We are a university digitisation group that builds capture stations for its own experiments and for partner archives.
We need an overhead book scanner: one camera looks down on an open book, a laptop fires it, and an operator turns the pages.

1. Volume: 20 a year, as kits that we assemble with hand tools. Unassembled, the parts fit a pack of 1,600 x 800 mm.
2. Originals: from one A4 page to two A3 pages side by side (594 x 420 mm), matt or glossy, with no lamp reflections. We need 300 dpi across two A4 pages. Single sheets must stand out from their background.
3. Camera: ours has 6,000 x 4,000 pixels on a 23.5 x 15.6 mm sensor. The body is 120 x 72 x 38 mm, with a 1/4-20 socket 5.5 mm deep, the lens axis 38 mm from the base, and USB-C. Allow for 1 kg. The zoom stays at 16 mm, its calibrated setting, so the camera's height must adjust over 250 mm.
4. One hand changes the height with no more than 30 N. Nothing may sink or fall once set, with or without the camera.
5. The book weighs up to 4 kg, and people lean on the book's support with 200 N.
6. Light: at least 500 lux on the page, with adjustable aim.
7. It stands on a table 1,600 x 900 mm and 730 mm high. In use it is at most 2.1 m wide and rises 1.8 m above the table. Parked, it is at most 1.3 m wide.
8. Two people carry it: 30 kg at most.
9. Supply is 230 V, 50 Hz, in dry reading rooms. Volunteers use it, and we can't run an electrical approval of our own.
10. Materials and bought parts cost at most 400 euros, without camera and laptop.
11. Our maker is a general prototype shop with sheet cutting, machining, printing, joinery, welding and painting, and the usual catalogue suppliers.

**Design reasoning**

**What the page asks of the camera**

At 16 mm the field is the lens's distance from the page times 23.5/16 by 15.6/16. Two A3 pages are 420 mm deep, so the lens must stand 420 x 16/15.6 = 431 mm up. For 300 dpi the field may be 6,000/300 x 25.4 = 508 mm wide, which allows 346 mm. I put the lens 509 mm above the deck at its top setting and 259 mm at its lowest. The field then runs from about 748 x 496 mm to 380 x 253 mm, which still holds an A4 page laid crosswise, with a book's thickness under it.

The other load cases are a 1 kg camera, a hand on the column, 200 N on the deck, and the lamps' own weight on long arms.

**Where the lamps must stand**

A page is a mirror when it is glossy. A lamp 400 mm off the middle and 800 mm above the page, as on a bracket from the camera's support, shows at 400 x 509/(509 + 800) = 156 mm off the gutter, in the middle of a page. So the lamps go far out: head centres 853 mm from the middle and 921 mm above the table. With the heads 65 mm further in, a lamp would still show on a flat page from about 280 mm off the gutter at the top setting, inside an A3 page's edge at 297 mm.

Fixed arms of that reach would never park in 1.3 m. Each lamp head therefore sits on a wing that hinges at the base and swings from 23 degrees outward to upright. Each head also tilts 5 degrees down and 25 up.

**One mast behind the book**

A portal over the deck would be stiffer, but its posts would stand beside a 594 mm spread, in the lamps' beams and in the way of the operator's arms. A single mast behind the deck leaves the front and the space beside the pages free. It leans forward by 11 degrees above 780 mm, which brings its head over the deck while its foot stays behind.

The mast is a web with a flat back across it. The web runs on under the deck as a keel, halved into two walls 1,090 mm long. Two webs, a 1 mm shim and two booms are glued into one beam, because loose layers would slide on each other and let it twist. Even so, it is an open section, and a side push at the camera moves it by an estimated 0.37 mm per newton.

**Flat sheet, one thickness**

Twenty a year pays for no tooling, and 400 euros leaves little for machined joints or aluminium profile with its brackets. Nearly everything is laser-cut from 9 mm beech-faced plywood, left bare. The deck, walls and arms alone have about 1.17 m² of single sheet; at 6 kg/m² for 9 mm, sheet of 18 mm would add 7 kg there and take 24 kg past the limit of 30.

The laser cuts only outlines through the sheet, so the shapes follow from that:
- Tabs locate the plates in slots 9.3 mm wide, or 18.7 mm for two glued layers.
- M6 screws draw them tight on nuts pressed into T-shaped slots.
- Thickness comes from gluing layers.
- Among the plywood, only countersinks need a second cut, in the deck and the lamp heads' cheeks.

The shim is beech veneer, and the linings are cork. The loose background board is 3 mm MDF, painted black, 750 x 485 mm; it leans on the mast while a book is on the deck.

**A deck that people lean on**

The deck spans 464 mm between the walls. With 200 N at the middle of its free end, and only a 100 mm strip carrying it, the moment is 200 x 464/4 = 23,200 N mm. The strip's section modulus is 100 x 9²/6 = 1,350 mm³, so the stress is 17 MPa. With the book's 40 N at the same spot it is 21 MPa. Whether the plywood takes that isn't shown yet: its bending strength in the direction of the span has to come from the sheet's supplier. The edge gives by several millimetres.

**A camera that stays where it is left**

The column weighs about 19 N bare and 29 N with a 1 kg camera. Friction alone would have to exceed 29 N, and raising the column would then take 58 N. A counterweight would add 2.5 kg and need its own guide. I use a bought constant-force spring of 25 N, which leaves at most 6 N unbalanced.

A clamp plate, always pressed by a small spring, supplies the drag. The spring gives 3.4 N/mm x 13 mm = 44 N, and half of it reaches the column. On two faces at a friction of about 0.4, that is 22 x 2 x 0.4 = 18 N. The hand needs 18 + 6 = 24 N. When it pushes the bare column down, some 115 mm ahead of the spring, the upper guide key takes about 10 N, and its friction adds 3 N. A star knob on the same clamp locks the column for long runs and for carrying.

The column is two glued layers, 99 mm wide. It runs on two ball-bearing rollers 427 mm apart and on two keys in a long slot, whose ends are the stops. The slot is 7.9 mm wide, too narrow for a finger. The shim gives the column about 1 mm of side play, whatever the sheet measures.

**Holding the camera by its own thread**

The camera lies with its base against a pad, lens down. The bought screw is 34.9 mm long and grips a 20 mm sleeve, one 9 mm layer and 1.5 mm of cork, so it enters the socket by 4.4 mm of 5.5. A lip along the pad lies against the camera's back and stops it turning.

**Wings that don't fall**

A wing and its head weigh 4.7 kg and pull with about 12 N m when fully out. Each arm has a second bolt, 158 mm from the pivot, in an arc slot of the wall. A spring on it presses with 10 N/mm x 12 mm = 120 N. Two arms, two faces each and a friction of 0.3 give 2 x 2 x 120 x 0.3 x 0.158 = 23 N m, so the wing stays at any lean. Moving it up takes (22.8 + 12)/0.93 = about 37 N at the head. The slot's ends carry the wing at both limits. Wing nuts hold the heads' tilt: even if all 46 N of wing and head hung as far from the tilt's pivot as the two clamp bolts, each of their nuts would need only 46/(2 x 0.3) = 77 N, which fingers give.

**Light and leads**

Each head carries two bought 24 V, 10 W floodlights of 1,000 lm, with a vented shield that keeps their glare from the room. A lamp gives some 1,000/π = 318 cd and stands 1.18 m from the middle of the pages, 0.80 m above them. Four give 4 x 318 x 0.80/1.18³ = 620 lux there, and about 570 at the front edge of two A3 pages. Lamps of 850 lm would leave that edge only about 485. A plug-in adapter feeds each head, so no mains reaches the scanner. The switched, fused power strip lies loose behind the mast. One USB lead fires and charges the camera and brings its pictures back. A coiled stretch keeps it taut over the lift, and lined clips hold it at the camera and at the deck.

**Building and mending it**

The mast is glued up lying flat over two tenons, then bolted, and its backs are screwed on. The column slides in from the front and the keys are driven in after it; knocking them out and drawing the spring's axle frees it again. Walls drop onto the keel, the deck goes on, and the finished wings bolt to the walls. Camera and leads come last.

**Check against the brief**

- Kit and pack: met. The largest piece, the mast's web, is 684 x 1,362 mm. The shop's sheet cutting, joinery and painting cover every made part.
- Originals: two A3 pages and one A4 page fit, met. 300 dpi: met by pixel count, lens sharpness to be tested. Dark ground for sheets: met.
- Reflections: met by calculation for flat pages, missed for glossy pages that bow. The lamps' inner edge is 800 mm out and 818 mm above the deck. At the top setting it clears flat A3 pages, even 40 mm up on a thick book: 800 x 469/(469 + 778) = 301 mm, past the page's edge at 297 mm. With the heads tilted fully down it is 792 x 469/(469 + 773) = 299 mm, and tilting them up moves it outward. Large glossy originals need that top setting: with the lens at 431 mm, a lamp would show at 276 mm. An A3 page whose edge slopes down by about 1 degree still shows a lamp; a way to hold such pages flat has to be worked out, and the model has none. At the 300 dpi height the lamps show on a flat page at 800 x 346/(346 + 818) = 238 mm, outside A4. But an A4 page whose edge slopes down by about 2.3 degrees shows one there too, so it needs the same holding; curved glossy pages are to be tested there.
- Camera fit and 250 mm of height: met.
- Hand force: 27 N by calculation, but not shown to stay under 30. The friction of the column's two faces, one on cork and one on wood, is a guess, and at 0.5 on both the sum is 22 + 6 + 3 = 31 N, before the balance spring's tolerance. Both have to be measured, and the drag spring's nut set to suit. Staying put: met by calculation, with the tilt nuts tight. Friction to be tested.
- 4 kg book and 200 N: open until the sheet's strength is known against 21 MPa, and to be load-tested.
- 500 lux: to be tested; I estimate at least 570. Aim: met.
- Size: met. About 2.01 m wide at the widest tilt, 1,615 mm high, and at most 1.29 m wide parked. The scanner is 687 mm deep, or 791 mm with the power strip behind it.
- Mass: met by estimate, 24 kg.
- Supply: met, with bought adapters and no mains on the frame.
- Cost: not costed; the parts list has to be priced against the 400 euros before release. One sheet thickness, no tooling, hand-set axes and catalogue lamps serve it.

Some weak spots stay open, and the group has yet to say whether it can work with the sway, the play and the knob's height. The mast sways after a touch, so the operator lets go before firing. Play in the guide can shift the picture by about 1 mm. The knob is 1,645 mm above the floor, high for some users. The USB lead crosses above the page's far rear corner and throws a faint half shadow; its path has to move clear of the page.

Some gaps narrow as parts move, though only the operator's hand moves them, and a finger needs 25 mm (ISO 13854). Handles 23 mm taller would close to 2 mm under the booms at the top stop, so their tops end 25 mm below them. Arms reaching 52 mm below their pivots would leave 13 mm under the toes; they reach 40 mm, with a well-rounded heel, and leave 25 mm at every lean. Between rail and deck 85 mm stay open with a wing upright. The toe bolts have about 13 mm of wood above and below them, which is to be load-tested.

design.py (build123d, millimetres) builds the pieces and their assembly, and ends with product, the parts list, where each made piece names the folder of its shop programs. Its other words: bodies: what moves as one, the first standing still; joins: how the copies of a body hold; joints: a tree, each at 0 in the pose drawn; after: joints that move first; holds_by: the pair that keeps a setting, or hand, or load; stops: copies that meet at the end of a range; couples: gears, screws, belts and cables; springs: their two ends; cables: drawn only; order: each copy with the way it comes from, and how far; show: about six seconds of the product at work; comes_out: pulls right out; slack: loose by nature, but captive; beside: lies by the product; flexes: a piece that bends as the hinge; carries: the load of its use; yearly: how many are made in a year; spec: the ratings, loads, sizes and flows of such a product; tools: tool points with their payload. Part 1 of 2:

FILE: design.py
import math

from build123d import *

# Overhead book scanner, a flat-pack kit of laser-cut plywood. x runs from the mast to the operator, y from wing to wing.

# Sheet and its joints
T = 9  # beech-faced plywood, left bare; T is the sheet as measured, and the slots follow it
PLAY = 0.3  # of a tab in its slot: EN 315 lets a sheet stray so far from its mean
PAIR = 2 * T + PLAY + 0.1  # a tab of two layers, with the second one's play and the glue line
LEAD_IN, FLARE = 1, 3  # chamfers at a tab's tip and at a halving's mouth
M6_HOLE, M8_HOLE = 6.6, 8.5
SINK = 13.5  # countersink for ISO 10642 M6
# M6 screws are tightened to 1.5 N m, with thread-lock: 14 MPa under a slot nut (21 where it lies across two layers), and 11 under a flange
NUT_L, NUT_W, NUT_H = 16, 10, 5  # M6 slot nut
NUT_AT, T_DEPTH, T_WIDE, NUT_PLAY = 11, 23, 6.3, 0.3  # T-slot: to the nut, to its end, its width, and the nut's play
NIB_L = 2  # a crush rib at each end of the pocket keeps the nut until its screw comes
BITE = 0.1  # of a rib, key or square neck that is driven into the wood
WASHER_T, KNOB_WASHER_T = 1.6, 2  # ISO 7093 M6 and M8
NECK_OVER, NECK_HOLE, CARRIAGE_THREAD = 0.3, 6.6, {6: 18, 8: 22}  # DIN 603: its square neck over its shank, the M6 neck's hole, its thread
CORK_T = 1.5
FINGER_GAP = 25  # ISO 13854

# Base
BASE_L, BASE_H, WALL_R = 1090, 125, 55
INNER = 232  # the walls' and cheeks' inner faces
OUTER = INNER + T  # their outer faces
WALL_TABS, WALL_TAB = (-160, 160), 50
WALL_SCREWS, WALL_HOLE = (-75, 75), (-135, 28)
KEEL_NOSE = 275
KEEL_TAB, KEEL_SCREWS = 60, (-120, 120)
DECK_L, DECK_FRONT, DECK_BACK = 800, 255, -270
DECK_TOP = BASE_H + T
CLEAT_Y, CLEAT_W, CLEAT_H, CLEAT_TAB = 222, 45, 64, 18
CLEAT_TAB_Z, CLEAT_SCREW_Z, CLEAT_TAB_X = 77, 102, 28

# Wings: w runs inward across the arm, s along it from the pivot
PIVOT_Y, PIVOT_Z, LEAN = 490, 65, 23  # so far out that no lamp shows on a flat A3 page at the top setting
ARM_L, ARM_W, HEEL, HEEL_R = 930, 110, PIVOT_Z - FINGER_GAP, 60  # a finger's room under the arms at every lean
TOE_TIP, TOE_TOP, TOE_R = 180, 57, 12  # from the pivot, level and plumb with the wing leaning out
TOE_BOLT, TOE_HOLE = (156, -23), (125, -8)
DECK_LIP_L = 2 * (PIVOT_Y - TOE_TIP - FINGER_GAP)  # the deck's lips end a finger short of the toes
ARM_GAP, FIBRE_D, PIVOT_WASHER_T = 1.5, 24, 1  # fibre washers keep the arms off walls and cheeks; the pivot's leave 0.5 of play a side
ARM_X = OUTER + ARM_GAP  # the arms' inner faces
# A spring on each toe bolt pinches the wall with 120 N: 23 N m of friction against a wing's 12 N m, so it stays at any lean; 37 N at the head raises it.
SPRING_D, TOE_WIRE, TOE_FREE, TOE_FITTED = 12, 1.6, 28, 16
SPARE_HOLES = ((0, 402), (0, 547), (-22, 622), (28, 758))  # two lower places for the head
RAIL_LOW, RAIL_TOP, RAIL_TAB, RAIL_TABS, RAIL_SCREW = 66, 190, 24, (84, 172), 128
CAP_TAB, CAP_TABS, CAP_SCREWS, CAP_ENDS = 45, (-195, 0, 195), (-115, 115), (-30, 30)

# Lamp heads: y runs across the beam, z backward along it
CHEEK_R, HEAD_AIM, CHEEK_HOLE = 120, 7, (105, -8)
BOLT_SPAN, BOLT_SLANT = 145, 25
TILT_DOWN, TILT_UP = 5, 25  # the arc slot
PLATE_Z, PLATE_LOW, PLATE_TOP, PLATE_TAB, PLATE_TAB_Y = 98, -39, 45, 40, 5
EAR_L, EAR_H, EAR_SLOT = 90, 14, 40
RIB_Y, RIB_LOW, RIB_SCREW, RIB_TAB, RIB_TABS, RIB_VENT = -30, 50, 74, 50, (-200, -75, 75, 200), 77
SHIELD_Y, SHIELD_LOW, SHIELD_TOP, SHIELD_SCREW, SHIELD_TAB, SHIELD_TABS = -90, -87, 48, -16, 24, (-44, 20)
VENT_D, VENT_PITCH, VENT_ROWS, TIE_SLOT, TIE_PITCH = 22, 100, (14, -49), 50, 145
LIP_Z, LIP_H, LIP_TAB, LIP_PITCH, LIP_END = -76, 22, 56, 94, 12
LAMP_X, LAMP_Y, LAMP_SCREW = 140, 24, 38
LAMP_W, LAMP_H, LAMP_D, YOKE_T, GLAND_Y, GLAND_Z = 115, 85, 38, 2, -36, 44
GLASS, GLASS_T, BEZEL, GASKET_T, GASKET_SQUEEZE = (105, 75), 3, 1, 1.5, 0.3

# Mast
BACK_X, KINK_Z, MAST_LEAN, MAST_TOP = -400, 780, 11, 1362
WEB_FOOT, WEB_KNEE, WEB_NECK = (-271, BASE_H), (-322, 625), (-237, 930)
BACK_TAB, LOWER_TABS, LOWER_SCREWS = 60, (80, 400, 710), (200, 560)
UPPER_TABS, UPPER_SCREWS = (70, 300, 530), (180, 420)
KEEL_BOLTS, WEB_BOLTS = ((150, 55), (-100, 55)), ((-335, 130), (-350, 470))
LOWER_EDGE = ((240, 0), (240, 400), (132, 640), (132, 715), (143, 745))  # half width, height
FINGER, FINGERS, FINGER_L = 22, 13, 19
UPPER_L = round((MAST_TOP - KINK_Z) / math.cos(math.radians(MAST_LEAN)))
UPPER_EDGE = ((107, 455), (62, UPPER_L))
BACK_SLOT, BACK_SLOT_AT = 30, (38, 520)
SHIM_T = 1  # under the far boom: the column's play, whatever the sheet's thickness
BOOM_END, BOOM_R, BOOM_THROAT, BOOM_LOW, BOOM_FRONT = (-367, 680), 25, -213, 1187, -112
BOOM_BOLTS = (BOOM_END, (-315, 930), (-280, 1130))
TENONS, TENON_W = ((-315, 985), (-268, 1160)), 20
FAR_EDGE = ((-280, 0), (-280, BASE_H), (-331, WEB_KNEE[1]), (-268, 850), (-268, 1010))  # the far boom's front, below its throat
ROLLER_X, ROLLER_Z, SPOOL_X, SPOOL_Z = -223, 1342, -231, 1216  # the two bolts through the head
ROLLER_D, ROLLER_W, HUB_D, HUB_L, ROLLER_ROOM = 24, 12, 12, 16, 4
KEY_X, KEY_ZS, KEY_TAB = -167, (1212, 1328), 18
KEY_W, KEY_TIP, KEY_PLAY = 7.5, 6.2, 0.4  # the column's slot stays under 8, too narrow for a finger
# The clamp grips the column's back strip, low on the mast; its bolt is the lower roller's axle.
JAW_BACK, JAW_FRONT, JAW_LOW, JAW_TOP, JAW_ROOT = -264, -182, 892, 1002, ((-290, 970), (-240, 892))
CLAMP_Z, DRAG_Z, LINING_W, LINING_L, LINING_X = 915, 970, 24, 100, 27
# The drag spring always presses the clamp with 44 N, half of it on the column: 18 N of friction.
DRAG_WIRE, DRAG_FREE, DRAG_FITTED = 1.2, 25, 12

# Column and camera
LIFT = 250
COLUMN_BACK, COLUMN_LOW, COLUMN_TOP = ROLLER_X + ROLLER_D / 2, 814, 1615
FOOT_TOP, FOOT_TAB, FOOT_TAB_X, FOOT_SCREW = 890, 30, -150, -110
FOOT_SLOT, FOOT_SLOT_AT, MOUNT_TAB, MOUNT_TAB_Z = 16, (-127, 882), 10, 876
HANDLE_TOP = BOOM_LOW - FINGER_GAP  # at the top stop
HANDLE_EDGE = ((-178, 900), (-104, 900), (-95, 945), (-62, 990), (-62, 1120), (-95, HANDLE_TOP), (-178, HANDLE_TOP))
GRIP_AT, GRIP_W, GRIP_L = (-95, 1049), 25, 130
HANDLE_BOLTS, HANDLE_SCREW, LUG_R = ((-104, 1148), (-98, 962)), (-146, 1049), 12
# A constant-force spring pulls 25 N in the column's own plane. The column weighs 19 N bare, 23 N with this camera and 29 N with one of 1 kg:
BANDS, BAND_T, BAND_W, BAND_L, BAND_TAIL, ANCHOR_Z = 3, 0.25, 15, 450, 8, 1184  # interwound bands share the pull, for a long life
PACK_T = BANDS * BAND_T
SPOOL_D, COIL_D, POCKET_R = 32, 37, 15
CLIP_X, CLIP_ZS, CLIP_R, CLIP_W = -130, (960, 1112), 31, 7
MOUNT_X = -59  # back of the camera plate
MOUNT_EDGE = ((111, 722), (111, 818), (72, 845), (62, FOOT_TOP))
MOUNT_SCREW, SEAT_BOLTS, STRAP_Z, STRAP_L = 857, (792, 770), 738, 90
GUSSET_W, GUSSET_TAIL, GUSSET_L, GUSSET_TAB, GUSSET_TAB_Y = 200, 44, 125, 36, 72
SEAT_W, SEAT_LOW = 200, 686
CAMERA_Z, PAD_W, PAD_H, LEDGE_H, CAMERA_SHIFT = 702, 100, 32, 10, 4  # the screw's slot lets a camera be pushed up against the lip
CAMERA_X = MOUNT_X + 2 * T + CORK_T
CAMERA_W, CAMERA_H, CAMERA_D, LENS_X, LENS_D, LENS_L = 120, 72, 38, 38, 54, 40
BAYONET_R, USB_X, USB_C, USB_A = 21, 14, (8.25, 2.4, 6.5), (12, 4.5, 12)
TRIPOD_D, TRIPOD_PITCH, TRIPOD_L, TRIPOD_DEEP = 6.35, 1.27, 34.9, 5.5  # 1/4-20 UNC; ISO 1222: the socket is 5.5 deep, and the screw enters no more than 5
SLEEVE_D, SLEEVE_L = 15, 20  # the screw grips only its sleeve, one layer and the cork: it enters 4.4, or 4.8 with a sheet 0.4 thin

# Backdrop, book and wiring
BACKDROP_W, BACKDROP_H, BACKDROP_T, BACKDROP_X = 750, 485, 3, -258
BOOK_X, PAGE_L, PAGE_W, GUTTER, PAGE_RISE, LEAF_T = 25, 420, 297, 10, 7, 0.3
STRIP_X, STRIP_Y, STRIP_L, STRIP_W, STRIP_H = -490, 110, 300, 52, 42
SOCKET_YS, SOCKET_DEEP, ADAPTER_H = (-100, -25, 50), 17, 55
CORD_D, LEAD_D, USB_D = 6, 5, 4
BLOCK_AT, BLOCK_L, BLOCK_D = ((-44, -4), (62, 14)), 26, 16
DROP_X, DROP_Y, DROP_Z, DROP_L, COUPLER_L = -38, 915, 816, 66, 45
P_CLIP_W, P_CLIP_T, P_CLIP_REACH = 15, 1.6, 16  # DIN 3016
CORD_CLIP, SEAT_CLIP, DECK_CLIP = (DROP_X + P_CLIP_REACH, -42), (80, 700), (-214, 385)  # their screws


def polar(r, angle):
    return Vector(r * math.cos(math.radians(angle)), r * math.sin(math.radians(angle)))


def on_slope(v, ahead=0):
    """x and z of the point v up the mast's leaning back from its kink, and so far ahead of it."""
    p = Vector(BACK_X, KINK_Z) + polar(v, 90 - MAST_LEAN) + polar(ahead, -MAST_LEAN)
    return p.X, p.Y


def mirrored(edge):
    """A whole outline from its right half, given upward."""
    return [*edge, *((-u, v) for u, v in reversed(edge))]


# The head's pivot and clamp bolt, on the arm and on the cheek
ARM_BOLTS = [Vector(0, ARM_L) + polar(side * BOLT_SPAN / 2, 90 - BOLT_SLANT) for side in (-1, 1)]
BOLT_LINE = 90 - BOLT_SLANT - HEAD_AIM
CHEEK_PIVOT = polar(-BOLT_SPAN / 2, BOLT_LINE)

# T-slots of each plate: where they open, and the way they run into it
WALL_TS = [(y, BASE_H, -90) for y in WALL_SCREWS]
KEEL_TS = [(x, BASE_H, -90) for x in KEEL_SCREWS]
LOWER_TS = [(BACK_X, z, 0) for z in LOWER_SCREWS]
UPPER_TS = [(*on_slope(v), -MAST_LEAN) for v in UPPER_SCREWS]
CLEAT_TS = [(0, CLEAT_SCREW_Z, 0)]
RAIL_TS = [(-ARM_X, RAIL_SCREW, 0), (ARM_X, RAIL_SCREW, 180)]
CAP_TS = [(x, RAIL_TOP, -90) for x in CAP_SCREWS]
RIB_TS = [(-INNER, RIB_SCREW, 0), (INNER, RIB_SCREW, 180)]
PLATE_TS = [(0, PLATE_Z, -90)]
SHIELD_TS = [(-INNER, SHIELD_SCREW, 0), (INNER, SHIELD_SCREW, 180)]
FOOT_TS = [(FOOT_SCREW, COLUMN_LOW, 90), (MOUNT_X, MOUNT_SCREW, 180)]
ANCHOR_TS = [(COLUMN_BACK, ANCHOR_Z, 0)]


def t_slots(places, nut=NUT_L):
    """Cuts T-slots for M6 screws and their slot nuts into the sketch at hand. In two layers the nut lies across them, and its pocket is NUT_W wide."""
    side, end, middle = (nut + NUT_PLAY) / 2, NUT_AT + NUT_H + NUT_PLAY, NUT_AT + NUT_H / 2
    half = [(NUT_AT, side), (middle - NIB_L / 2, side), (middle, nut / 2 - BITE), (middle + NIB_L / 2, side), (end, side)]
    with Locations(*(Location((u, v, 0), angle) for u, v, angle in places)):
        Rectangle(2 * T_DEPTH, T_WIDE, mode=Mode.SUBTRACT)
        Polygon(*((u, -v) for u, v in half), *reversed(half), align=None, mode=Mode.SUBTRACT)


def tabs(places, w, h):
    """Adds tabs, each half inside its plate, with a lead-in."""
    u, v = w / 2, h / 2
    with Locations(*places):
        Polygon(*mirrored([(u - LEAD_IN, -v), (u, LEAD_IN - v), (u, v - LEAD_IN), (u - LEAD_IN, v)]), align=None)


def slots(places, w, h):
    """Cuts the slots for tabs of w x h."""
    with Locations(*places):
        Rectangle(w + PLAY, h + PLAY, mode=Mode.SUBTRACT)


def halvings(places, w):
    """Cuts slots half through the base's height, with flared mouths, for a plate w thick."""
    slots(places, w, BASE_H)
    side = ((w + PLAY) / 2 + FLARE) * math.sqrt(2)
    with Locations(*places):
        Rectangle(side, side, rotation=45, mode=Mode.SUBTRACT)


def holes(places, d=M6_HOLE):
    with Locations(*places):
        Circle(d / 2, mode=Mode.SUBTRACT)


def square_holes(places, side=NECK_HOLE):
    """For the necks of carriage bolts, so that they don't turn with their nuts."""
    with Locations(*places):
        Rectangle(side, side, mode=Mode.SUBTRACT)


def span(u0, u1, v0, v1, mode=Mode.ADD):
    with Locations((u0, v0)):
        Rectangle(u1 - u0, v1 - v0, align=Align.MIN, mode=mode)


def arc_slot(centre, r, first, last):
    """Cuts a slot at whose ends an M6 bolt stops at the angles first and last."""
    short = math.degrees((M6_HOLE - 6) / 2 / r)
    with BuildLine(mode=Mode.PRIVATE) as path:
        CenterArc(centre, r, first + short, last - first - 2 * short)
    SlotArc(path.edge(), M6_HOLE, mode=Mode.SUBTRACT)


def corners(sketch, points):
    return [sketch.vertices().sort_by_distance((*p, 0))[0] for p in points]


# ---------------------------------------------------------------- Base
def make_wall():
    toe = Vector(TOE_BOLT)
    toe_angle = math.degrees(math.atan2(toe.Y, toe.X))
    with BuildPart() as wall:
        with BuildSketch() as s:
            span(-BASE_L / 2, 0, 0, BASE_H)
            fillet(corners(s, [(-BASE_L / 2, BASE_H)]), WALL_R)
            holes([(-PIVOT_Y, PIVOT_Z)], M8_HOLE)
            arc_slot((-PIVOT_Y, PIVOT_Z), toe.length, toe_angle, toe_angle + LEAN)
            slots([(-CLEAT_Y, CLEAT_TAB_Z)], T, CLEAT_TAB)
            holes([(-CLEAT_Y, CLEAT_SCREW_Z), WALL_HOLE])
            mirror(about=Plane.YZ)
            halvings([(0, 0)], PAIR)  # for the keel
            tabs([(y, BASE_H) for y in WALL_TABS], WALL_TAB, 2 * T)
            t_slots(WALL_TS)
        extrude(amount=T)
    return wall.part


def make_cleat():
    """Squares a wall to the deck."""
    with BuildPart() as cleat:
        with BuildSketch() as s:
            span(0, CLEAT_W, BASE_H - CLEAT_H, BASE_H)
            fillet(corners(s, [(CLEAT_W, BASE_H - CLEAT_H)]), 8)
            tabs([(0, CLEAT_TAB_Z)], 2 * T, CLEAT_TAB)
            tabs([(CLEAT_TAB_X, BASE_H)], CLEAT_TAB, 2 * T)
            t_slots(CLEAT_TS)
        extrude(amount=T)
    return cleat.part


WALL_XS = (-INNER - T / 2, INNER + T / 2)
DECK_SINKS = [(x, y) for x in WALL_XS for y in WALL_SCREWS] + [(x, 0) for x in KEEL_SCREWS]


def make_deck():
    with BuildPart() as deck:
        with BuildSketch() as s:
            span(DECK_BACK, DECK_FRONT, -DECK_LIP_L / 2, DECK_LIP_L / 2)
            fillet(s.vertices(), 6)
            RectangleRounded(2 * OUTER, DECK_L, 6)  # its ends are flush with the walls, so that no toe closes on them
            slots([(x, y) for x in WALL_XS for y in WALL_TABS], T, WALL_TAB)
            slots([(0, 0)], KEEL_TAB, PAIR)
            holes([DECK_CLIP])
            with GridLocations(2 * (INNER - CLEAT_TAB_X), 2 * CLEAT_Y, 2, 2):
                slots([(0, 0)], CLEAT_TAB, T)
        extrude(amount=T)
        with Locations(*((x, y, T) for x, y in DECK_SINKS)):
            CounterSinkHole(M6_HOLE / 2, SINK / 2, counter_sink_angle=90)
    return deck.part


# ---------------------------------------------------------------- Wings
def make_arm():
    # the toe's top is level and its tip plumb when the wing leans out
    cos, sin = polar(1, LEAN).X, polar(1, LEAN).Y
    toe_low = ((TOE_TIP - HEEL * sin) / cos, -HEEL)
    toe_high = (TOE_TIP * cos + TOE_TOP * sin, TOE_TOP * cos - TOE_TIP * sin)
    instep = (ARM_W / 2, (TOE_TOP - ARM_W / 2 * sin) / cos)
    heel = (-ARM_W / 2, -HEEL)
    crown = ARM_L + math.sqrt(CHEEK_R**2 - (ARM_W / 2) ** 2)
    with BuildPart() as arm:
        with BuildSketch() as s:
            with BuildLine():
                Polyline((-ARM_W / 2, crown), heel, toe_low, toe_high, instep, (ARM_W / 2, crown))
                RadiusArc((-ARM_W / 2, crown), (ARM_W / 2, crown), CHEEK_R)
            make_face()
            fillet(corners(s, [heel, instep]), HEEL_R)
            fillet(corners(s, [toe_low, toe_high]), TOE_R)
            square_holes([(0, 0)], M8_HOLE)
            holes([TOE_HOLE, (0, RAIL_SCREW)])
            square_holes([TOE_BOLT, *SPARE_HOLES, *ARM_BOLTS])
            slots([(0, v) for v in RAIL_TABS], T, RAIL_TAB)
            slots([(w, RAIL_TOP + T / 2) for w in CAP_ENDS], RAIL_TAB, T)
        extrude(amount=T)
    return arm.part


def make_rail():
    with BuildPart() as rail:
        with BuildSketch():
            span(-ARM_X, ARM_X, RAIL_LOW, RAIL_TOP)
            tabs([(0, v) for v in RAIL_TABS], 2 * (ARM_X + T), RAIL_TAB)
            tabs([(x, RAIL_TOP) for x in CAP_TABS], CAP_TAB, 2 * T)
            t_slots(RAIL_TS + CAP_TS)
        extrude(amount=T)
    return rail.part


def make_rail_cap():
    with BuildPart() as cap:
        with BuildSketch():
            Rectangle(2 * ARM_X, ARM_W)
            tabs([(0, w) for w in CAP_ENDS], 2 * (ARM_X + T), RAIL_TAB)
            slots([(x, 0) for x in CAP_TABS], CAP_TAB, T)
            holes([(x, 0) for x in CAP_SCREWS])
        extrude(amount=T)
    return cap.part


# ---------------------------------------------------------------- Lamp heads
CHEEK_SINKS = [(RIB_Y + T / 2, RIB_SCREW), (SHIELD_Y + T / 2, SHIELD_SCREW)]
LIP_END_Y = SHIELD_Y + T + LIP_H / 2


def make_front_cheek():
    with BuildPart() as cheek:
        with BuildSketch():
            Circle(CHEEK_R)
            holes([CHEEK_PIVOT, CHEEK_HOLE])
            arc_slot(CHEEK_PIVOT, BOLT_SPAN, BOLT_LINE - TILT_UP, BOLT_LINE + TILT_DOWN)
            slots([(PLATE_TAB_Y, PLATE_Z + T / 2)], PLATE_TAB, T)
            slots([(SHIELD_Y + T / 2, z) for z in SHIELD_TABS], T, SHIELD_TAB)
            slots([(LIP_END_Y, LIP_Z + T / 2)], LIP_END, T)
        extrude(amount=T)
        with Locations(*((y, z, T) for y, z in CHEEK_SINKS)):  # sunk, so that the arm slides over the heads
            CounterSinkHole(M6_HOLE / 2, SINK / 2, counter_sink_angle=90)
    return cheek.part


def make_rear_cheek():
    front = make_front_cheek()
    with BuildPart() as cheek:
        add(front)
        mirror(about=Plane.YZ, mode=Mode.REPLACE)
    return cheek.part


LAMP_HOLES = [(side * LAMP_X + x, LAMP_Y) for side in (-1, 1) for x in (-LAMP_SCREW, LAMP_SCREW)]


def make_lamp_plate():
    with BuildPart() as plate:
        with BuildSketch():
            span(-INNER, INNER, PLATE_LOW, PLATE_TOP)
            tabs([(0, PLATE_TAB_Y)], 2 * OUTER, PLATE_TAB)
            with Locations((-LAMP_X, PLATE_TOP), (LAMP_X, PLATE_TOP)):
                RectangleRounded(EAR_L, 2 * EAR_H, 10)
                SlotOverall(EAR_SLOT, CLIP_W, mode=Mode.SUBTRACT)
            slots([(x, RIB_Y + T / 2) for x in RIB_TABS], RIB_TAB, T)
            holes([(0, RIB_Y + T / 2), *LAMP_HOLES])
        extrude(amount=T)
    return plate.part


def make_lamp_rib():
    with BuildPart() as rib:
        with BuildSketch():
            span(-INNER, INNER, RIB_LOW, PLATE_Z)
            tabs([(x, PLATE_Z) for x in RIB_TABS], RIB_TAB, 2 * T)
            with GridLocations(VENT_PITCH, 0, 4, 1):
                holes([(0, RIB_VENT)], VENT_D)
            t_slots(RIB_TS + PLATE_TS)
        extrude(amount=T)
    return rib.part


def make_shield():
    """The vented wall under the lamps, which keeps their glare from the room."""
    with BuildPart() as shield:
        with BuildSketch():
            span(-INNER, INNER, SHIELD_LOW, SHIELD_TOP)
            tabs([(0, z) for z in SHIELD_TABS], 2 * OUTER, SHIELD_TAB)
            with GridLocations(VENT_PITCH, 0, 4, 1):
                holes([(0, z) for z in VENT_ROWS], VENT_D)
            with GridLocations(TIE_PITCH, 0, 3, 1):
                slots([(0, SHIELD_SCREW)], TIE_SLOT, T)
            with GridLocations(LIP_PITCH, 0, 5, 1):
                slots([(0, LIP_Z + T / 2)], LIP_TAB, T)
            holes([CORD_CLIP])
            t_slots(SHIELD_TS)
        extrude(amount=T)
    return shield.part


def make_shield_lip():
    with BuildPart() as lip:
        with BuildSketch():
            span(-INNER, INNER, SHIELD_Y + T, SHIELD_Y + T + LIP_H)
            tabs([(0, LIP_END_Y)], 2 * OUTER, LIP_END)
            with GridLocations(LIP_PITCH, 0, 5, 1):
                tabs([(0, SHIELD_Y + T)], LIP_TAB, 2 * T)
        extrude(amount=T)
    return lip.part


# ---------------------------------------------------------------- Mast
# Near boom, two webs, shim and far boom are glued into one beam, lying flat on two tenons: a T of loose layers would twist under the camera.
def head_block():
    """Fills the head between spool and upper roller, so that their bolts can't draw the booms onto the column"""
    span(WEB_NECK[0], COLUMN_BACK - ROLLER_ROOM, SPOOL_Z + ROLLER_D / 2 + ROLLER_ROOM, ROLLER_Z - ROLLER_D / 2 - ROLLER_ROOM)


def spool_pocket():
    """Takes the spring's coil on its axle, and lower down while it comes in slack with the column"""
    room, slack_z = COIL_D / 2 + ROLLER_ROOM, ANCHOR_Z + BAND_TAIL
    with Locations((COLUMN_BACK, (SPOOL_Z + slack_z) / 2)):
        RectangleRounded(2 * (COLUMN_BACK - SPOOL_X + room), SPOOL_Z - slack_z + 2 * room, POCKET_R, mode=Mode.SUBTRACT)


def make_mast_web():
    """One of the two layers that run under the deck as its keel, and rise behind it."""
    top = on_slope(UPPER_L)
    with BuildPart() as web:
        with BuildSketch() as s:
            Polygon((BACK_X, 0), (KEEL_NOSE, 0), (KEEL_NOSE, BASE_H), WEB_FOOT, WEB_KNEE, WEB_NECK, (WEB_NECK[0], top[1]), top, (BACK_X, KINK_Z), align=None)
            fillet(corners(s, [WEB_NECK]), 100)
            head_block()
            spool_pocket()
            halvings([(x, BASE_H) for x in WALL_XS], T)
            tabs([(0, BASE_H)], KEEL_TAB, 2 * T)
            tabs([(BACK_X, z) for z in LOWER_TABS], 2 * T, BACK_TAB)
            tabs([Location((*on_slope(v), 0), -MAST_LEAN) for v in UPPER_TABS], 2 * T, BACK_TAB)
            holes(KEEL_BOLTS + WEB_BOLTS + BOOM_BOLTS)
            slots(TENONS, TENON_W, T)
            t_slots(KEEL_TS + LOWER_TS + UPPER_TS, NUT_W)
        extrude(amount=T)
    return web.part


def make_lower_back():
    top = KINK_Z + T
    with BuildPart() as back:
        with BuildSketch():
            Polygon(*mirrored([*LOWER_EDGE, (FINGER * FINGERS / 2, top)]), align=None)
            with GridLocations(2 * FINGER, 0, FINGERS // 2, 1):
                slots([(0, top)], FINGER, 2 * FINGER_L)
            slots([(0, z) for z in LOWER_TABS], PAIR, BACK_TAB)
            holes([(0, z) for z in LOWER_SCREWS])
        extrude(amount=T)
    return back.part


def make_upper_back():
    root = FINGER_L - T + 1
    with BuildPart() as back:
        with BuildSketch():
            Polygon(*mirrored([(FINGER * FINGERS / 2, root), *UPPER_EDGE]), align=None)
            with GridLocations(2 * FINGER, 0, FINGERS // 2, 1):
                tabs([(0, root)], FINGER, 2 * FINGER_L)
            slots([(0, v) for v in UPPER_TABS], PAIR, BACK_TAB)
            holes([(0, v) for v in UPPER_SCREWS])
            with Locations(*mirrored([BACK_SLOT_AT])):
                SlotOverall(BACK_SLOT, CLIP_W, mode=Mode.SUBTRACT)
        extrude(amount=T)
    return back.part


HEAD_BOLTS = [(ROLLER_X, ROLLER_Z), (SPOOL_X, SPOOL_Z)]
CLAMP_AT, DRAG_AT = (ROLLER_X, CLAMP_Z), (ROLLER_X, DRAG_Z)
BOOM_TOP = on_slope(UPPER_L, 1)
HEAD_EDGE = [(BOOM_THROAT, BOOM_LOW), (BOOM_FRONT, BOOM_LOW), (BOOM_FRONT, BOOM_TOP[1]), BOOM_TOP]


def make_near_boom():
    """The column slides on its inner face, in the head and on the clamp's fixed jaw."""
    end = Vector(BOOM_END)
    rise = Vector(BOOM_THROAT, BOOM_LOW) - end
    side = end + polar(BOOM_R, math.degrees(math.atan2(rise.Y, rise.X) - math.acos(BOOM_R / rise.length)))
    jaw = [(JAW_FRONT, JAW_LOW), (JAW_FRONT, JAW_TOP)]
    with BuildPart() as boom:
        with BuildSketch() as s:
            Polygon(side, *HEAD_EDGE, on_slope(20, 1), end - Vector(BOOM_R, 0), align=None)
            with Locations(end):
                Circle(BOOM_R)
            Polygon(*JAW_ROOT, *jaw, (JAW_ROOT[0][0], JAW_TOP), align=None)
            fillet(corners(s, HEAD_EDGE[1:3] + jaw), 6)
            holes(BOOM_BOLTS)
            slots(TENONS, TENON_W, T)
            square_holes(HEAD_BOLTS, M8_HOLE)
            square_holes([DRAG_AT])
            square_holes([CLAMP_AT], 8 + NECK_OVER - BITE)  # the bolt is driven in, and stays when its knob is off
            slots([(KEY_X, z) for z in KEY_ZS], KEY_TAB - 2 * BITE - PLAY, T)
        extrude(amount=T)
    return boom.part


def far_outline():
    Polygon(*FAR_EDGE, *HEAD_EDGE, (BACK_X + 1, KINK_Z), (BACK_X + 1, 0), align=None)
    holes(WEB_BOLTS + BOOM_BOLTS)
    slots(TENONS, TENON_W, T)


def make_far_boom():  # runs down to the table as the web's third layer
    with BuildPart() as boom:
        with BuildSketch() as s:
            far_outline()
            fillet(corners(s, HEAD_EDGE[1:3]), 6)
            holes(HEAD_BOLTS, M8_HOLE)
            slots([(KEY_X, z) for z in KEY_ZS], KEY_TIP, T)
        extrude(amount=T)
    return boom.part


def make_boom_shim():  # veneer
    with BuildPart() as shim:
        with BuildSketch():
            far_outline()
            span(WEB_NECK[0], 0, 0, 2 * MAST_TOP, Mode.SUBTRACT)
            head_block()
            spool_pocket()
        extrude(amount=SHIM_T)
    return shim.part


def make_boom_tenon():  # passes through all the mast's layers, and lines them up
    with BuildPart() as tenon:
        with BuildSketch():
            tabs([(0, SHIM_T / 2)], TENON_W, 4 * T + SHIM_T)
        extrude(amount=T)
    return tenon.part


def make_guide_key():
    """Driven in from the near side, through the column's slot, until its shoulders meet the far boom; a drift knocks it out again."""
    head, shoulder, tip = -T - LEAD_IN, T + SHIM_T, 2 * T + SHIM_T
    with BuildPart() as key:
        with BuildSketch():
            Polygon(*mirrored([(KEY_TAB / 2, -2 * T), (KEY_TAB / 2, head - LEAD_IN), (KEY_TAB / 2 - LEAD_IN, head), (KEY_W / 2, head), (KEY_W / 2, shoulder),
                               (KEY_TIP / 2, shoulder), (KEY_TIP / 2, tip - LEAD_IN), (KEY_TIP / 2 - LEAD_IN, tip)]), align=None)
        extrude(amount=T)
    return key.part


def make_clamp_plate():  # the loose jaw: one lining bears on the column and one on the web
    with BuildPart() as plate:
        with BuildSketch() as s:
            span(JAW_BACK, JAW_FRONT, JAW_LOW, JAW_TOP)
            fillet(s.vertices(), 6)
            holes([CLAMP_AT], M8_HOLE)
            holes([DRAG_AT])
        extrude(amount=T)
    return plate.part


def make_clamp_lining():  # 2 N m on the knob press it on the column with 0.3 MPa
    with BuildPart() as lining:
        with BuildSketch():
            RectangleRounded(LINING_W, LINING_L, 3)
        extrude(amount=CORK_T)
    return lining.part


# ---------------------------------------------------------------- Column
def make_column():
    """One of two glued layers."""
    with BuildPart() as column:
        with BuildSketch() as s:
            span(COLUMN_BACK, BOOM_FRONT, COLUMN_LOW, COLUMN_TOP)
            fillet(corners(s, [(COLUMN_BACK, COLUMN_TOP), (BOOM_FRONT, COLUMN_TOP), (COLUMN_BACK, COLUMN_LOW)]), 20)
            span(BOOM_FRONT, MOUNT_X, COLUMN_LOW, FOOT_TOP)
            for x, z in HANDLE_BOLTS:
                with Locations((x - LUG_R, z)):
                    SlotCenterToCenter(2 * LUG_R, 2 * LUG_R)
            tabs([(FOOT_TAB_X, COLUMN_LOW)], FOOT_TAB, 2 * T)
            tabs([(MOUNT_X, MOUNT_TAB_Z)], 2 * T, MOUNT_TAB)
            with Locations(FOOT_SLOT_AT):
                SlotOverall(FOOT_SLOT, CLIP_W, mode=Mode.SUBTRACT)
            half = (KEY_W + KEY_PLAY) / 2
            span(KEY_X - half, KEY_X + half, KEY_ZS[0] - T / 2, KEY_ZS[1] + T / 2 + LIFT, Mode.SUBTRACT)  # its ends are the stops
            holes([*HANDLE_BOLTS, HANDLE_SCREW])
            t_slots(FOOT_TS + ANCHOR_TS, NUT_W)
        extrude(amount=T)
    return column.part


def make_handle():
    with BuildPart() as handle:
        with BuildSketch() as s:
            Polygon(*HANDLE_EDGE, align=None)
            fillet(s.vertices(), 10)
            with Locations(GRIP_AT):
                RectangleRounded(GRIP_W, GRIP_L, 8, mode=Mode.SUBTRACT)
            for z in CLIP_ZS:  # tongues for cable ties
                with BuildLine(mode=Mode.PRIVATE) as path:
                    CenterArc((CLIP_X, z), CLIP_R, 110, 140)
                SlotArc(path.edge(), CLIP_W, mode=Mode.SUBTRACT)
            holes([*HANDLE_BOLTS, HANDLE_SCREW])
        extrude(amount=T)
    return handle.part


def make_gusset():
    with BuildPart() as gusset:
        with BuildSketch():
            Polygon((MOUNT_X, -GUSSET_W / 2), (MOUNT_X, GUSSET_W / 2), (MOUNT_X - 15, GUSSET_W / 2), (MOUNT_X - GUSSET_L, GUSSET_TAIL / 2),
                    (MOUNT_X - GUSSET_L, -GUSSET_TAIL / 2), (MOUNT_X - 15, -GUSSET_W / 2), align=None)
            tabs([(MOUNT_X, -GUSSET_TAB_Y), (MOUNT_X, GUSSET_TAB_Y)], 2 * T, GUSSET_TAB)
            slots([(FOOT_TAB_X, 0)], FOOT_TAB, PAIR)
            holes([(FOOT_SCREW, 0)])
        extrude(amount=T)
    return gusset.part


def make_camera_plate():
    with BuildPart() as plate:
        with BuildSketch() as s:
            Polygon(*mirrored(MOUNT_EDGE), align=None)
            fillet(s.vertices(), 8)
            slots(mirrored([(GUSSET_TAB_Y, COLUMN_LOW - T / 2)]), GUSSET_TAB, T)
            slots([(0, MOUNT_TAB_Z)], PAIR, MOUNT_TAB)
            holes([(0, z) for z in (MOUNT_SCREW, *SEAT_BOLTS)])
            with Locations((0, STRAP_Z)):
                SlotOverall(STRAP_L, CLIP_W, mode=Mode.SUBTRACT)  # for the camera's strap
        extrude(amount=T)
    return plate.part


def screw_slot(d, z=0):
    """Lets the camera screw, or its sleeve, move up and down."""
    with Locations((0, z)):
        SlotCenterToCenter(CAMERA_SHIFT, d, rotation=90, mode=Mode.SUBTRACT)


def make_camera_seat():
    with BuildPart() as seat:
        with BuildSketch() as s:
            span(-SEAT_W / 2, SEAT_W / 2, SEAT_LOW, COLUMN_LOW - T - PLAY)
            fillet(s.vertices(), 8)
            holes([SEAT_CLIP, *((0, z) for z in SEAT_BOLTS)])
            screw_slot(SLEEVE_D + 2 * PLAY, CAMERA_Z)
            with Locations((0, STRAP_Z)):
                SlotOverall(STRAP_L, CLIP_W, mode=Mode.SUBTRACT)
        extrude(amount=T)
    return seat.part


def make_pad_spacer():
    with BuildPart() as spacer:
        with BuildSketch():
            RectangleRounded(PAD_W, PAD_H, 3)
            screw_slot(SLEEVE_D + 2 * PLAY)
        extrude(amount=T)
    return spacer.part


def make_camera_pad():  # the one layer that the camera screw grips
    with BuildPart() as pad:
        with BuildSketch() as s:
            span(-PAD_W / 2, PAD_W / 2, -PAD_H / 2, CAMERA_D / 2 + LEDGE_H)
            fillet(s.vertices(), 3)
            screw_slot(M6_HOLE)
        extrude(amount=T)
    return pad.part


def make_camera_lip():  # glued flush with the pad's top; the camera's back lies against it, plumb and unable to turn
    with BuildPart() as lip:
        with BuildSketch() as s:
            span(-PAD_W / 2, PAD_W / 2, CAMERA_D / 2, CAMERA_D / 2 + LEDGE_H)
            fillet(s.vertices(), 3)
        extrude(amount=T)
    return lip.part


def make_cork_pad():
    with BuildPart() as pad:
        with BuildSketch():
            RectangleRounded(PAD_W, PAD_H, 3)
            screw_slot(M6_HOLE)
        extrude(amount=CORK_T)
    return pad.part


def make_backdrop():
    """The black ground for single sheets, stood against the mast while a book lies on the deck."""
    with BuildPart() as board:
        with BuildSketch() as s:
            span(-BACKDROP_W / 2, BACKDROP_W / 2, 0, BACKDROP_H)
            fillet(s.vertices(), 5)
        extrude(amount=BACKDROP_T)
    return board.part


# ---------------------------------------------------------------- Bought parts
UP = (Align.CENTER, Align.CENTER, Align.MIN)
DOWN = (Align.CENTER, Align.CENTER, Align.MAX)
PITCH, FLATS, FLANGE_D, FLANGE_T = {6: 1, 8: 1.25}, {6: 10, 8: 13}, {6: 14.2, 8: 17.9}, 1.2  # DIN 6921, 6923 and 6926
FLANGE_NUT_H, LOCK_NUT_H = {6: 6, 8: 8}, {6: 9.1, 8: 11.1}
WING_NUT_H, KNOB_THREAD = 7.8, 15


def hexagon(af, z, h, mode=Mode.ADD):
    with BuildSketch(Plane.XY.offset(z)) as s:
        RegularPolygon(af / 2, 6, major_radius=False)
    extrude(s.sketch, amount=h, mode=mode)


def make_button_screw(length):  # ISO 7380-2, with a flange
    with BuildPart() as screw:
        with BuildSketch(Plane.XZ):
            with BuildLine():
                Polyline((2.5, 3.3), (0, 3.3), (0, -length), (2.4, -length), (3, 0.6 - length), (3, 0), (6.8, 0), (6.8, 1.2), (5, 1.2))
                RadiusArc((2.5, 3.3), (5, 1.2), 5)
            make_face()
        revolve(axis=Axis.Z)
        hexagon(4, 1.2, 3, Mode.SUBTRACT)
    return screw.part


def make_sunk_screw(length):
    with BuildPart() as screw:
        with BuildSketch(Plane.XZ):
            Polygon((0, 0), (0, -length), (2.4, -length), (3, 0.6 - length), (3, -3.72), (6.72, 0), align=None)
        revolve(axis=Axis.Z)
        hexagon(4, -2.5, 3, Mode.SUBTRACT)
    return screw.part


def make_flange_bolt(length):  # DIN 6921 M6
    with BuildPart() as bolt:
        Cylinder(3, length, align=DOWN)
        chamfer(bolt.edges().sort_by(Axis.Z)[0], 0.6)
        Cylinder(FLANGE_D[6] / 2, FLANGE_T, align=UP)
        hexagon(FLATS[6], 0, 6.6)
    return bolt.part


def make_carriage_bolt(d, length):
    r, head_r, head_h, neck_l = d / 2, *{6: (8, 3.5, 4), 8: (10, 4.5, 5)}[d]
    with BuildPart() as bolt:
        with BuildSketch(Plane.XZ):
            with BuildLine():
                Polyline((0, head_h), (0, -length), (r - 0.6, -length), (r, 0.6 - length), (r, 0), (head_r, 0), (head_r, 0.6))
                TangentArc((0, head_h), (head_r, 0.6), tangent=(1, 0))
            make_face()
        revolve(axis=Axis.Z)
        Box(d + NECK_OVER, d + NECK_OVER, neck_l, align=DOWN)
    return bolt.part


def make_nut():  # ISO 4032 M6
    with BuildPart() as nut:
        hexagon(FLATS[6], 0, 5.2)
        Hole(3)
    return nut.part


def make_flange_nut(d, locking=False):
    with BuildPart() as nut:
        Cylinder(FLANGE_D[d] / 2, FLANGE_T, align=UP)
        hexagon(FLATS[d], 0, FLANGE_NUT_H[d])
        if locking:
            Cone(FLATS[d] / 2 - 0.1, FLATS[d] / 2 - 1, LOCK_NUT_H[d], align=UP)
        Hole(d / 2)
    return nut.part


def make_slot_nut():
    with BuildPart() as nut:
        Box(NUT_W, NUT_L, NUT_H, align=UP)
        Hole(3)
    return nut.part


def make_wing_nut():  # on a captive washer
    with BuildPart() as nut:
        Cylinder(9, WASHER_T, align=UP)
        with Locations((0, 0, WASHER_T)):
            Cone(6, 4.8, WING_NUT_H, align=UP)
        with BuildSketch(Plane.XZ):
            with Locations((0, WASHER_T)):
                Polygon((4, 2.8), (5.5, 2.8), (11.4, 7.2), (15, 13.8), (10.2, 15.6), (4, WING_NUT_H), align=None)
            mirror(about=Plane.YZ)
        extrude(amount=1.2, both=True)
        Hole(3)
    return nut.part


def make_ring(bore, outside, h):
    with BuildPart() as ring:
        Cylinder(outside / 2, h, align=UP)
        Hole(bore / 2)
    return ring.part


def make_coil_spring(wire, fitted):
    return make_ring(SPRING_D - 2 * wire, SPRING_D, fitted)


def make_spring_spool():  # with the bands' turns on it
    with BuildPart() as spool:
        Cylinder(SPOOL_D / 2, HUB_L)
        Cylinder(COIL_D / 2, BAND_W)
        Hole(M8_HOLE / 2 - 0.1)
    return spool.part


def make_balance_spring():  # the bands that are drawn off the spool, as one strip; their eye is at the origin, on the column's back edge
    leaves = Vector(SPOOL_X + COIL_D / 2 - COLUMN_BACK, SPOOL_Z - ANCHOR_Z)
    with BuildPart() as band:
        with BuildSketch(Plane.XZ):
            Polygon((0, -BAND_TAIL), (0, BAND_TAIL), leaves + Vector(PACK_T, 0), leaves, (-PACK_T, BAND_TAIL), (-PACK_T, -BAND_TAIL), align=None)
        extrude(amount=BAND_W / 2, both=True)
        Cylinder(3.2, 2, rotation=(0, 90, 0), mode=Mode.SUBTRACT)
    return band.part


def make_star_knob():
    with BuildPart() as knob:
        with BuildSketch(Plane.XY.offset(12)) as s:
            Circle(20)
            with PolarLocations(23, 7):
                Circle(7, mode=Mode.SUBTRACT)
            fillet(s.vertices(), 2)
        extrude(amount=13)
        Cylinder(9, 12, align=UP)
        Cylinder(4, KNOB_THREAD, align=UP, mode=Mode.SUBTRACT)
    return knob.part


def make_camera_screw():
    with BuildPart() as screw:
        with BuildSketch():
            Circle(12.5)
            with PolarLocations(13, 16):
                Circle(1.4, mode=Mode.SUBTRACT)
        extrude(amount=9)
        Cylinder(TRIPOD_D / 2, TRIPOD_L, align=DOWN)
    return screw.part


def make_floodlight():
    """Its bezel lies at z = 0 and faces down; the yoke's back lies on the lamp plate."""
    with BuildPart() as lamp:
        with BuildSketch():
            RectangleRounded(LAMP_W, LAMP_H, 6)
        extrude(amount=10)
        with BuildSketch(Plane.XY.offset(10)):
            Rectangle(LAMP_W - 12, LAMP_H - 12)
        extrude(amount=LAMP_D - 16, taper=22)
        with Locations((0, 0, 10)):
            with GridLocations(10, 0, 11, 1):
                Box(2, LAMP_H - 8, LAMP_D - 10, align=UP)  # fins
        with Locations((0, 0, LAMP_D - 6)):
            Box(56, 44, 40, align=UP)  # the driver's box
        with Locations((0, GLAND_Y / 2, GLAND_Z)):
            Cylinder(7, -GLAND_Y, rotation=(90, 0, 0))  # gland
        with Locations((0, 0, 22)):
            Cylinder(5, LAMP_W + 12, rotation=(0, 90, 0))  # trunnions
        with BuildSketch(Plane.XZ):
            span(-LAMP_W / 2 - YOKE_T, LAMP_W / 2 + YOKE_T, 12, PLATE_Z)
            span(-LAMP_W / 2, LAMP_W / 2, 0, PLATE_Z - YOKE_T, Mode.SUBTRACT)
        extrude(amount=12, both=True)
        with Locations((-LAMP_SCREW, 0, PLATE_Z), (LAMP_SCREW, 0, PLATE_Z)):
            Hole(M6_HOLE / 2, YOKE_T)
        Box(*(side - 8 for side in GLASS), BEZEL, align=UP, mode=Mode.SUBTRACT)
        with Locations((0, 0, BEZEL)):
            Box(*(side + 2 for side in GLASS), GLASS_T + GASKET_T - GASKET_SQUEEZE, align=UP, mode=Mode.SUBTRACT)
    return lamp.part


def make_lamp_glass():
    with BuildPart() as glass:
        with Locations((0, 0, BEZEL)):
            Box(*GLASS, GLASS_T, align=UP)
    return glass.part


def make_lamp_gasket():
    with BuildPart() as gasket:
        with BuildSketch(Plane.XY.offset(BEZEL + GLASS_T)):
            Rectangle(*GLASS)
            Rectangle(*(side - 8 for side in GLASS), mode=Mode.SUBTRACT)
        extrude(amount=GASKET_T)
    return gasket.part


def make_camera():
    """Its base lies at x = 0, with the tripod socket on the x axis; it looks down."""
    with BuildPart() as camera:
        with Locations((CAMERA_H / 2 - 3, 0, 0)):
            Box(CAMERA_H - 6, CAMERA_W, CAMERA_D)
        with Locations((CAMERA_H / 2 - 3, CAMERA_W / 2 - 14, -CAMERA_D / 2)):
            Box(CAMERA_H - 6, 28, 20)  # grip
        fillet(camera.edges().filter_by(Axis.X), 4)
        with Locations(*((CAMERA_H - 6, y, 4) for y in (22, 45))):
            Cylinder(9, 12, rotation=(0, 90, 0))  # dials
        with Locations((CAMERA_H - 6, -14, 2)):
            Box(8, 22, 22)  # shoe
        with Locations((30, -12, CAMERA_D / 2)):
            Box(44, 72, 2, mode=Mode.SUBTRACT)  # screen
        Cylinder(TRIPOD_D / 2, 2 * TRIPOD_DEEP, rotation=(0, 90, 0), mode=Mode.SUBTRACT)
        with Locations((USB_X, CAMERA_W / 2, 0)):
            Box(USB_C[0] - 0.04, 14, USB_C[1] - 0.04, mode=Mode.SUBTRACT)  # USB-C socket, which grips its plug
        with Locations((LENS_X, 0, -CAMERA_D / 2)):
            Cylinder(BAYONET_R, 2, align=UP, mode=Mode.SUBTRACT)
            with Locations((0, 0, 2)):
                Cylinder(BAYONET_R + 2, 2, align=UP, mode=Mode.SUBTRACT)
    return camera.part


def make_lens():
    with BuildPart() as lens:
        with BuildSketch(Plane.XZ):
            r = LENS_D / 2
            Polygon((0, 4), (0, 3 - LENS_L), (r - 9, 3 - LENS_L), (r - 7, -LENS_L), (r - 1, -LENS_L), (r - 1, -26), (r, -25), (r, -8), (r - 1, -7), (r - 1, 0),
                    (BAYONET_R, 0), (BAYONET_R, 2), (BAYONET_R + 2, 2), (BAYONET_R + 2, 4), align=None)
        revolve(axis=Axis.Z)
    return lens.part


def make_usb_plug(w, h, nose):
    """Its nose points to -z."""
    with BuildPart() as plug:
        Box(w, h, nose, align=DOWN)
        with BuildSketch():
            RectangleRounded(w + 4, h + 4, 2)
        extrude(amount=20)
    return plug.part


def make_p_clip(d):
    """Its tab lies on z = 0, with the screw hole at the origin; it grips a cable of diameter d along y."""
    with BuildPart() as clip:
        with BuildSketch(Plane.XZ):
            span(-P_CLIP_REACH, 7, 0, P_CLIP_T)
            with Locations((-P_CLIP_REACH, d / 2 + P_CLIP_T)):
                Circle(d / 2 + P_CLIP_T)
                Circle(d / 2, mode=Mode.SUBTRACT)
        extrude(amount=P_CLIP_W / 2, both=True)
        Hole(3.2)
    return clip.part


def make_connector(d, length):
    with BuildPart() as connector:
        Cylinder(d / 2, length, align=UP)
        chamfer(connector.edges().filter_by(GeomType.CIRCLE), 3)
    return connector.part


def make_drop_plug():
    """A two-pole plug whose keyed nose enters the coupler below it."""
    with BuildPart() as plug:
        Cylinder(10, DROP_L, align=UP)
        chamfer(plug.edges().sort_by(Axis.Z)[-1], 5)
        Box(12, 8, 14, align=DOWN)
    return plug.part


def make_coupler():
    with BuildPart() as coupler:
        Cylinder(11, COUPLER_L, align=DOWN)
        chamfer(coupler.edges().sort_by(Axis.Z)[0], 6)
        Box(12, 8, 15, align=DOWN, mode=Mode.SUBTRACT)
    return coupler.part


def make_power_strip():
    with BuildPart() as strip:
        with BuildSketch():
            RectangleRounded(STRIP_W, STRIP_L, 12)
        extrude(amount=STRIP_H)
        fillet(strip.edges().group_by(Axis.Z)[-1], 3)
        with Locations(*((0, y, STRIP_H) for y in SOCKET_YS)):  # CEE 7/3
            Hole(19, SOCKET_DEEP)
            with GridLocations(19, 0, 2, 1):
                Hole(2.4, SOCKET_DEEP + 20)
        with Locations((0, 120, STRIP_H)):
            Box(14, 26, 4, align=UP)  # two-pole rocker
    return strip.part


def make_mains_plug():  # CEE 7/4, its pins pointing to -z
    with BuildPart() as plug:
        Cylinder(18.25, 20, align=UP)
        with Locations((0, 0, 20)):
            Cone(15, 6, 28, align=UP)
        with GridLocations(19, 0, 2, 1):
            Cylinder(2.4, 19, align=DOWN)
    return plug.part


def make_lamp_adapter():  # on the pins of a CEE 7/17 plug
    with BuildPart() as adapter:
        with BuildSketch(Plane.XY.offset(20)):
            RectangleRounded(46, 70, 6)
        extrude(amount=ADAPTER_H - 20)
        Cylinder(18.25, 20, align=UP)
        with GridLocations(19, 0, 2, 1):
            Cylinder(2.4, 19, align=DOWN)
    return adapter.part


def make_book():
    ridge = Vector(0, GUTTER) + polar(100, PAGE_RISE)
    with BuildPart() as book:
        with BuildSketch(Plane.YZ):
            with BuildLine():
                Polyline((PAGE_W - 12, GUTTER + 10), (PAGE_W, 3), (PAGE_W + 4, 3), (PAGE_W + 4, 0), (0, 0), (0, GUTTER), ridge)
                TangentArc(ridge, (PAGE_W - 12, GUTTER + 10), tangent=polar(1, PAGE_RISE))
            make_face()
            mirror(about=Plane.YZ)
        extrude(amount=PAGE_L / 2, both=True)
    return book.part


def make_leaf():
    with BuildPart() as leaf:
        with BuildSketch():
            span(-PAGE_L / 2, PAGE_L / 2, 10 - PAGE_W, -0.2)
        extrude(amount=LEAF_T)
    return leaf.part


# ---------------------------------------------------------------- Places
def yz(x):
    """A plate drawn in y and z, from x to x + T."""
    return Plane.YZ.offset(x).location


def xz(y):
    """A plate drawn in x and z, from y back to y - T."""
    return Plane.XZ.offset(-y).location


def spot(frame, *p):
    return [round(c, 3) for c in (frame * Pos(*p)).position]


def way(frame, *v):
    return [round(c, 5) for c in (frame * Pos(*v)).position - frame.position]


def t_joints(plate, places, pair=False):
    """A frame at the mouth of each T-slot: z points to the screw's head, and y along its nut. A pair of layers has its middle on the plate's plane."""
    mouth = Plane((0, 0, 0 if pair else T / 2), x_dir=(0, 1, 0) if pair else (0, 0, 1), z_dir=(-1, 0, 0)).location
    return [plate * Location((u, v, 0), angle) * mouth for u, v, angle in places]


def through(plate, places, z=T):
    """A frame on the plate's face at each hole: z points to the bolt's head."""
    return [plate * Pos(Vector(p).X, Vector(p).Y, z) for p in places]


def behind(grip):
    """From a bolt's frame to the far face of what it grips."""
    return Pos(0, 0, -grip) * Rot(180, 0, 0)


HALF_TURN = Rot(0, 0, 180)
T_SCREW, T_NUT = Pos(0, 0, T), Pos(0, 0, -NUT_AT - NUT_H)
WINGS = [turn * Pos(0, -PIVOT_Y, PIVOT_Z) * Rot(LEAN, 0, 0) for turn in (Location(), HALF_TURN)]
HEADS = [wing * Pos(0, 0, ARM_L) * Rot(HEAD_AIM, 0, 0) for wing in WINGS]
WALLS = [yz(-OUTER), yz(INNER)]

CLEATS = [turn * Pos(-INNER, 0, 0) * xz(y + T / 2) for turn in (Location(), HALF_TURN) for y in (-CLEAT_Y, CLEAT_Y)]
RAILS = [wing * xz(T / 2) for wing in WINGS]
RIBS = [head * xz(RIB_Y + T) for head in HEADS]
SHIELDS = [head * xz(SHIELD_Y + T) for head in HEADS]
LAMPS = [head * Pos(side * LAMP_X, LAMP_Y, 0) for head in HEADS for side in (-1, 1)]
UPPER_BACK = Pos(BACK_X, 0, KINK_Z) * Rot(0, MAST_LEAN, 0) * yz(-T)
CAMERA = Pos(CAMERA_X, 0, CAMERA_Z)
CAMERA_PLUG = CAMERA * Pos(USB_X, CAMERA_W / 2, 0) * Rot(-90, 0, 0)
LAPTOP_PLUG = Pos(-400, 625, 4.25) * Rot(0, 0, 90) * Rot(90, 0, 0)
GUTTER_AT = Pos(BOOK_X, 0, DECK_TOP + GUTTER)

DECK_JOINTS = [j for wall in WALLS for j in t_joints(wall, WALL_TS)] + t_joints(xz(0), KEEL_TS, pair=True)
CLEAT_JOINTS = [j for cleat in CLEATS for j in t_joints(cleat, CLEAT_TS)]
BACK_JOINTS = t_joints(xz(0), LOWER_TS + UPPER_TS, pair=True)
RAIL_JOINTS = [j for rail in RAILS for j in t_joints(rail, RAIL_TS + CAP_TS)]
RIB_JOINTS = [j for rib in RIBS for j in t_joints(rib, PLATE_TS)]
CHEEK_JOINTS = [j for rib, shield in zip(RIBS, SHIELDS) for j in t_joints(rib, RIB_TS) + t_joints(shield, SHIELD_TS)]
FOOT_JOINTS = t_joints(xz(0), FOOT_TS, pair=True)
ANCHOR, = t_joints(xz(0), ANCHOR_TS, pair=True)


def through_arms(places):
    """Frames on the outer faces of each wing's two arms."""
    return [wing * Pos(0, Vector(p).X, Vector(p).Y) * Rot(0, 90 * side, 0) * Pos(0, 0, ARM_X + T) for wing in WINGS for p in places for side in (-1, 1)]


PIVOTS, TOES, TILTS = through_arms([(0, 0)]), through_arms([TOE_BOLT]), through_arms(ARM_BOLTS)
WEB_FRAMES = through(xz(0), KEEL_BOLTS + WEB_BOLTS)
NEAR_BOOM = xz(-T)
BOOM_FRAMES, AXLES = through(NEAR_BOOM, BOOM_BOLTS), through(NEAR_BOOM, HEAD_BOLTS)
CLAMP, DRAG = through(NEAR_BOOM, [CLAMP_AT, DRAG_AT])
HANDLE_FRAMES = through(xz(-T), [*HANDLE_BOLTS, HANDLE_SCREW])
SEAT_FRAMES = through(yz(MOUNT_X), [(0, z) for z in SEAT_BOLTS])
LAMP_FRAMES = [f for head in HEADS for f in through(head * Pos(0, 0, PLATE_Z), LAMP_HOLES)]
ARM_GRIP, BOOM_GRIP, CLAMP_GRIP = 2 * T + ARM_GAP, 4 * T + SHIM_T, 4 * T + CORK_T
WEB_GRIPS = [2 * T] * len(KEEL_BOLTS) + [3 * T + SHIM_T] * len(WEB_BOLTS)
ROLLERS = [f * behind(2 * T) for f in (CLAMP, AXLES[0])]  # in the column's middle plane
KNOB = CLAMP * behind(CLAMP_GRIP + KNOB_WASHER_T)
TOE_SPRINGS = [f * behind(ARM_GRIP + WASHER_T) for f in TOES]
DRAG_SPRING = DRAG * behind(CLAMP_GRIP + WASHER_T)
PAD = Pos(0, 0, CAMERA_Z) * yz(MOUNT_X + T)

# The backdrop stands on the deck, and its top edge leans on the mast's web
WEB_SLOPE = math.atan2(WEB_FOOT[0] - WEB_KNEE[0], WEB_KNEE[1] - WEB_FOOT[1])
WEB_GAP = (BACKDROP_X - WEB_FOOT[0]) * math.cos(WEB_SLOPE) + T * math.sin(WEB_SLOPE)
BACKDROP = Pos(BACKDROP_X, 0, DECK_TOP) * Rot(0, -math.degrees(WEB_SLOPE + math.asin(WEB_GAP / BACKDROP_H)), 0) * yz(0)

BLOCKS = [head * Pos(x, SHIELD_Y - BLOCK_D / 2, z - BLOCK_L / 2) for head in HEADS for x, z in BLOCK_AT]
USB_CLIPS = [yz(MOUNT_X - T) * Pos(*SEAT_CLIP, 0) * Rot(180, 0, 0) * Rot(0, 0, 90), Pos(*DECK_CLIP, DECK_TOP)]
CLIPS = [*(shield * Pos(*CORD_CLIP, T) for shield in SHIELDS), *USB_CLIPS]
DROP = Pos(DROP_X, -DROP_Y, DROP_Z - DROP_L)
ADAPTERS = [Pos(STRIP_X, STRIP_Y + y, STRIP_H - SOCKET_DEEP) for y in SOCKET_YS[::2]]
WALL_PLUG = Pos(STRIP_X - 70, 480, 18.25) * Rot(90, 0, 0)

if __name__ == "__main__":
    wall, cleat, web, tenon, key, column, handle = make_wall(), make_cleat(), make_mast_web(), make_boom_tenon(), make_guide_key(), make_column(), make_handle()
    arm, rail, rail_cap, front_cheek, rear_cheek = make_arm(), make_rail(), make_rail_cap(), make_front_cheek(), make_rear_cheek()
    lamp_plate, lamp_rib, shield, shield_lip, lining = make_lamp_plate(), make_lamp_rib(), make_shield(), make_shield_lip(), make_clamp_lining()
    button_20, button_30, sunk_30 = make_button_screw(20), make_button_screw(30), make_sunk_screw(30)
    m6_35, m6_45, axle, pivot_bolt = make_flange_bolt(35), make_flange_bolt(45), make_carriage_bolt(8, 50), make_carriage_bolt(8, 40)
    nut, slot_nut, flange_nut, wing_nut = make_nut(), make_slot_nut(), make_flange_nut(6), make_wing_nut()
    lock_nut_6, lock_nut_8 = make_flange_nut(6, locking=True), make_flange_nut(8, locking=True)
    tilt_bolt, toe_bolt, toe_spring = make_carriage_bolt(6, 30), make_carriage_bolt(6, 50), make_coil_spring(TOE_WIRE, TOE_FITTED)
    wide_washer, friction_washer, pivot_washer = make_ring(6.4, 18, WASHER_T), make_ring(6.4, FIBRE_D, ARM_GAP), make_ring(8.4, FIBRE_D, PIVOT_WASHER_T)
    inner_ring, outer_ring = make_ring(8.1, HUB_D, HUB_L), make_ring(HUB_D + 0.2, ROLLER_D, ROLLER_W)
    floodlight, glass, gasket = make_floodlight(), make_lamp_glass(), make_lamp_gasket()
    block, cord_clip, usb_clip, adapter = make_connector(BLOCK_D, BLOCK_L), make_p_clip(CORD_D), make_p_clip(USB_D), make_lamp_adapter()
    assembly = Compound(children=[
        *[place * wall for place in WALLS],  # Wall
        *[place * cleat for place in CLEATS],  # Cleat
        Pos(0, 0, BASE_H) * make_deck(),  # Deck-1
        *[j * T_SCREW * sunk_30 for j in DECK_JOINTS],  # Deck screw
        *[j * T_NUT * slot_nut for j in DECK_JOINTS],  # Deck nut
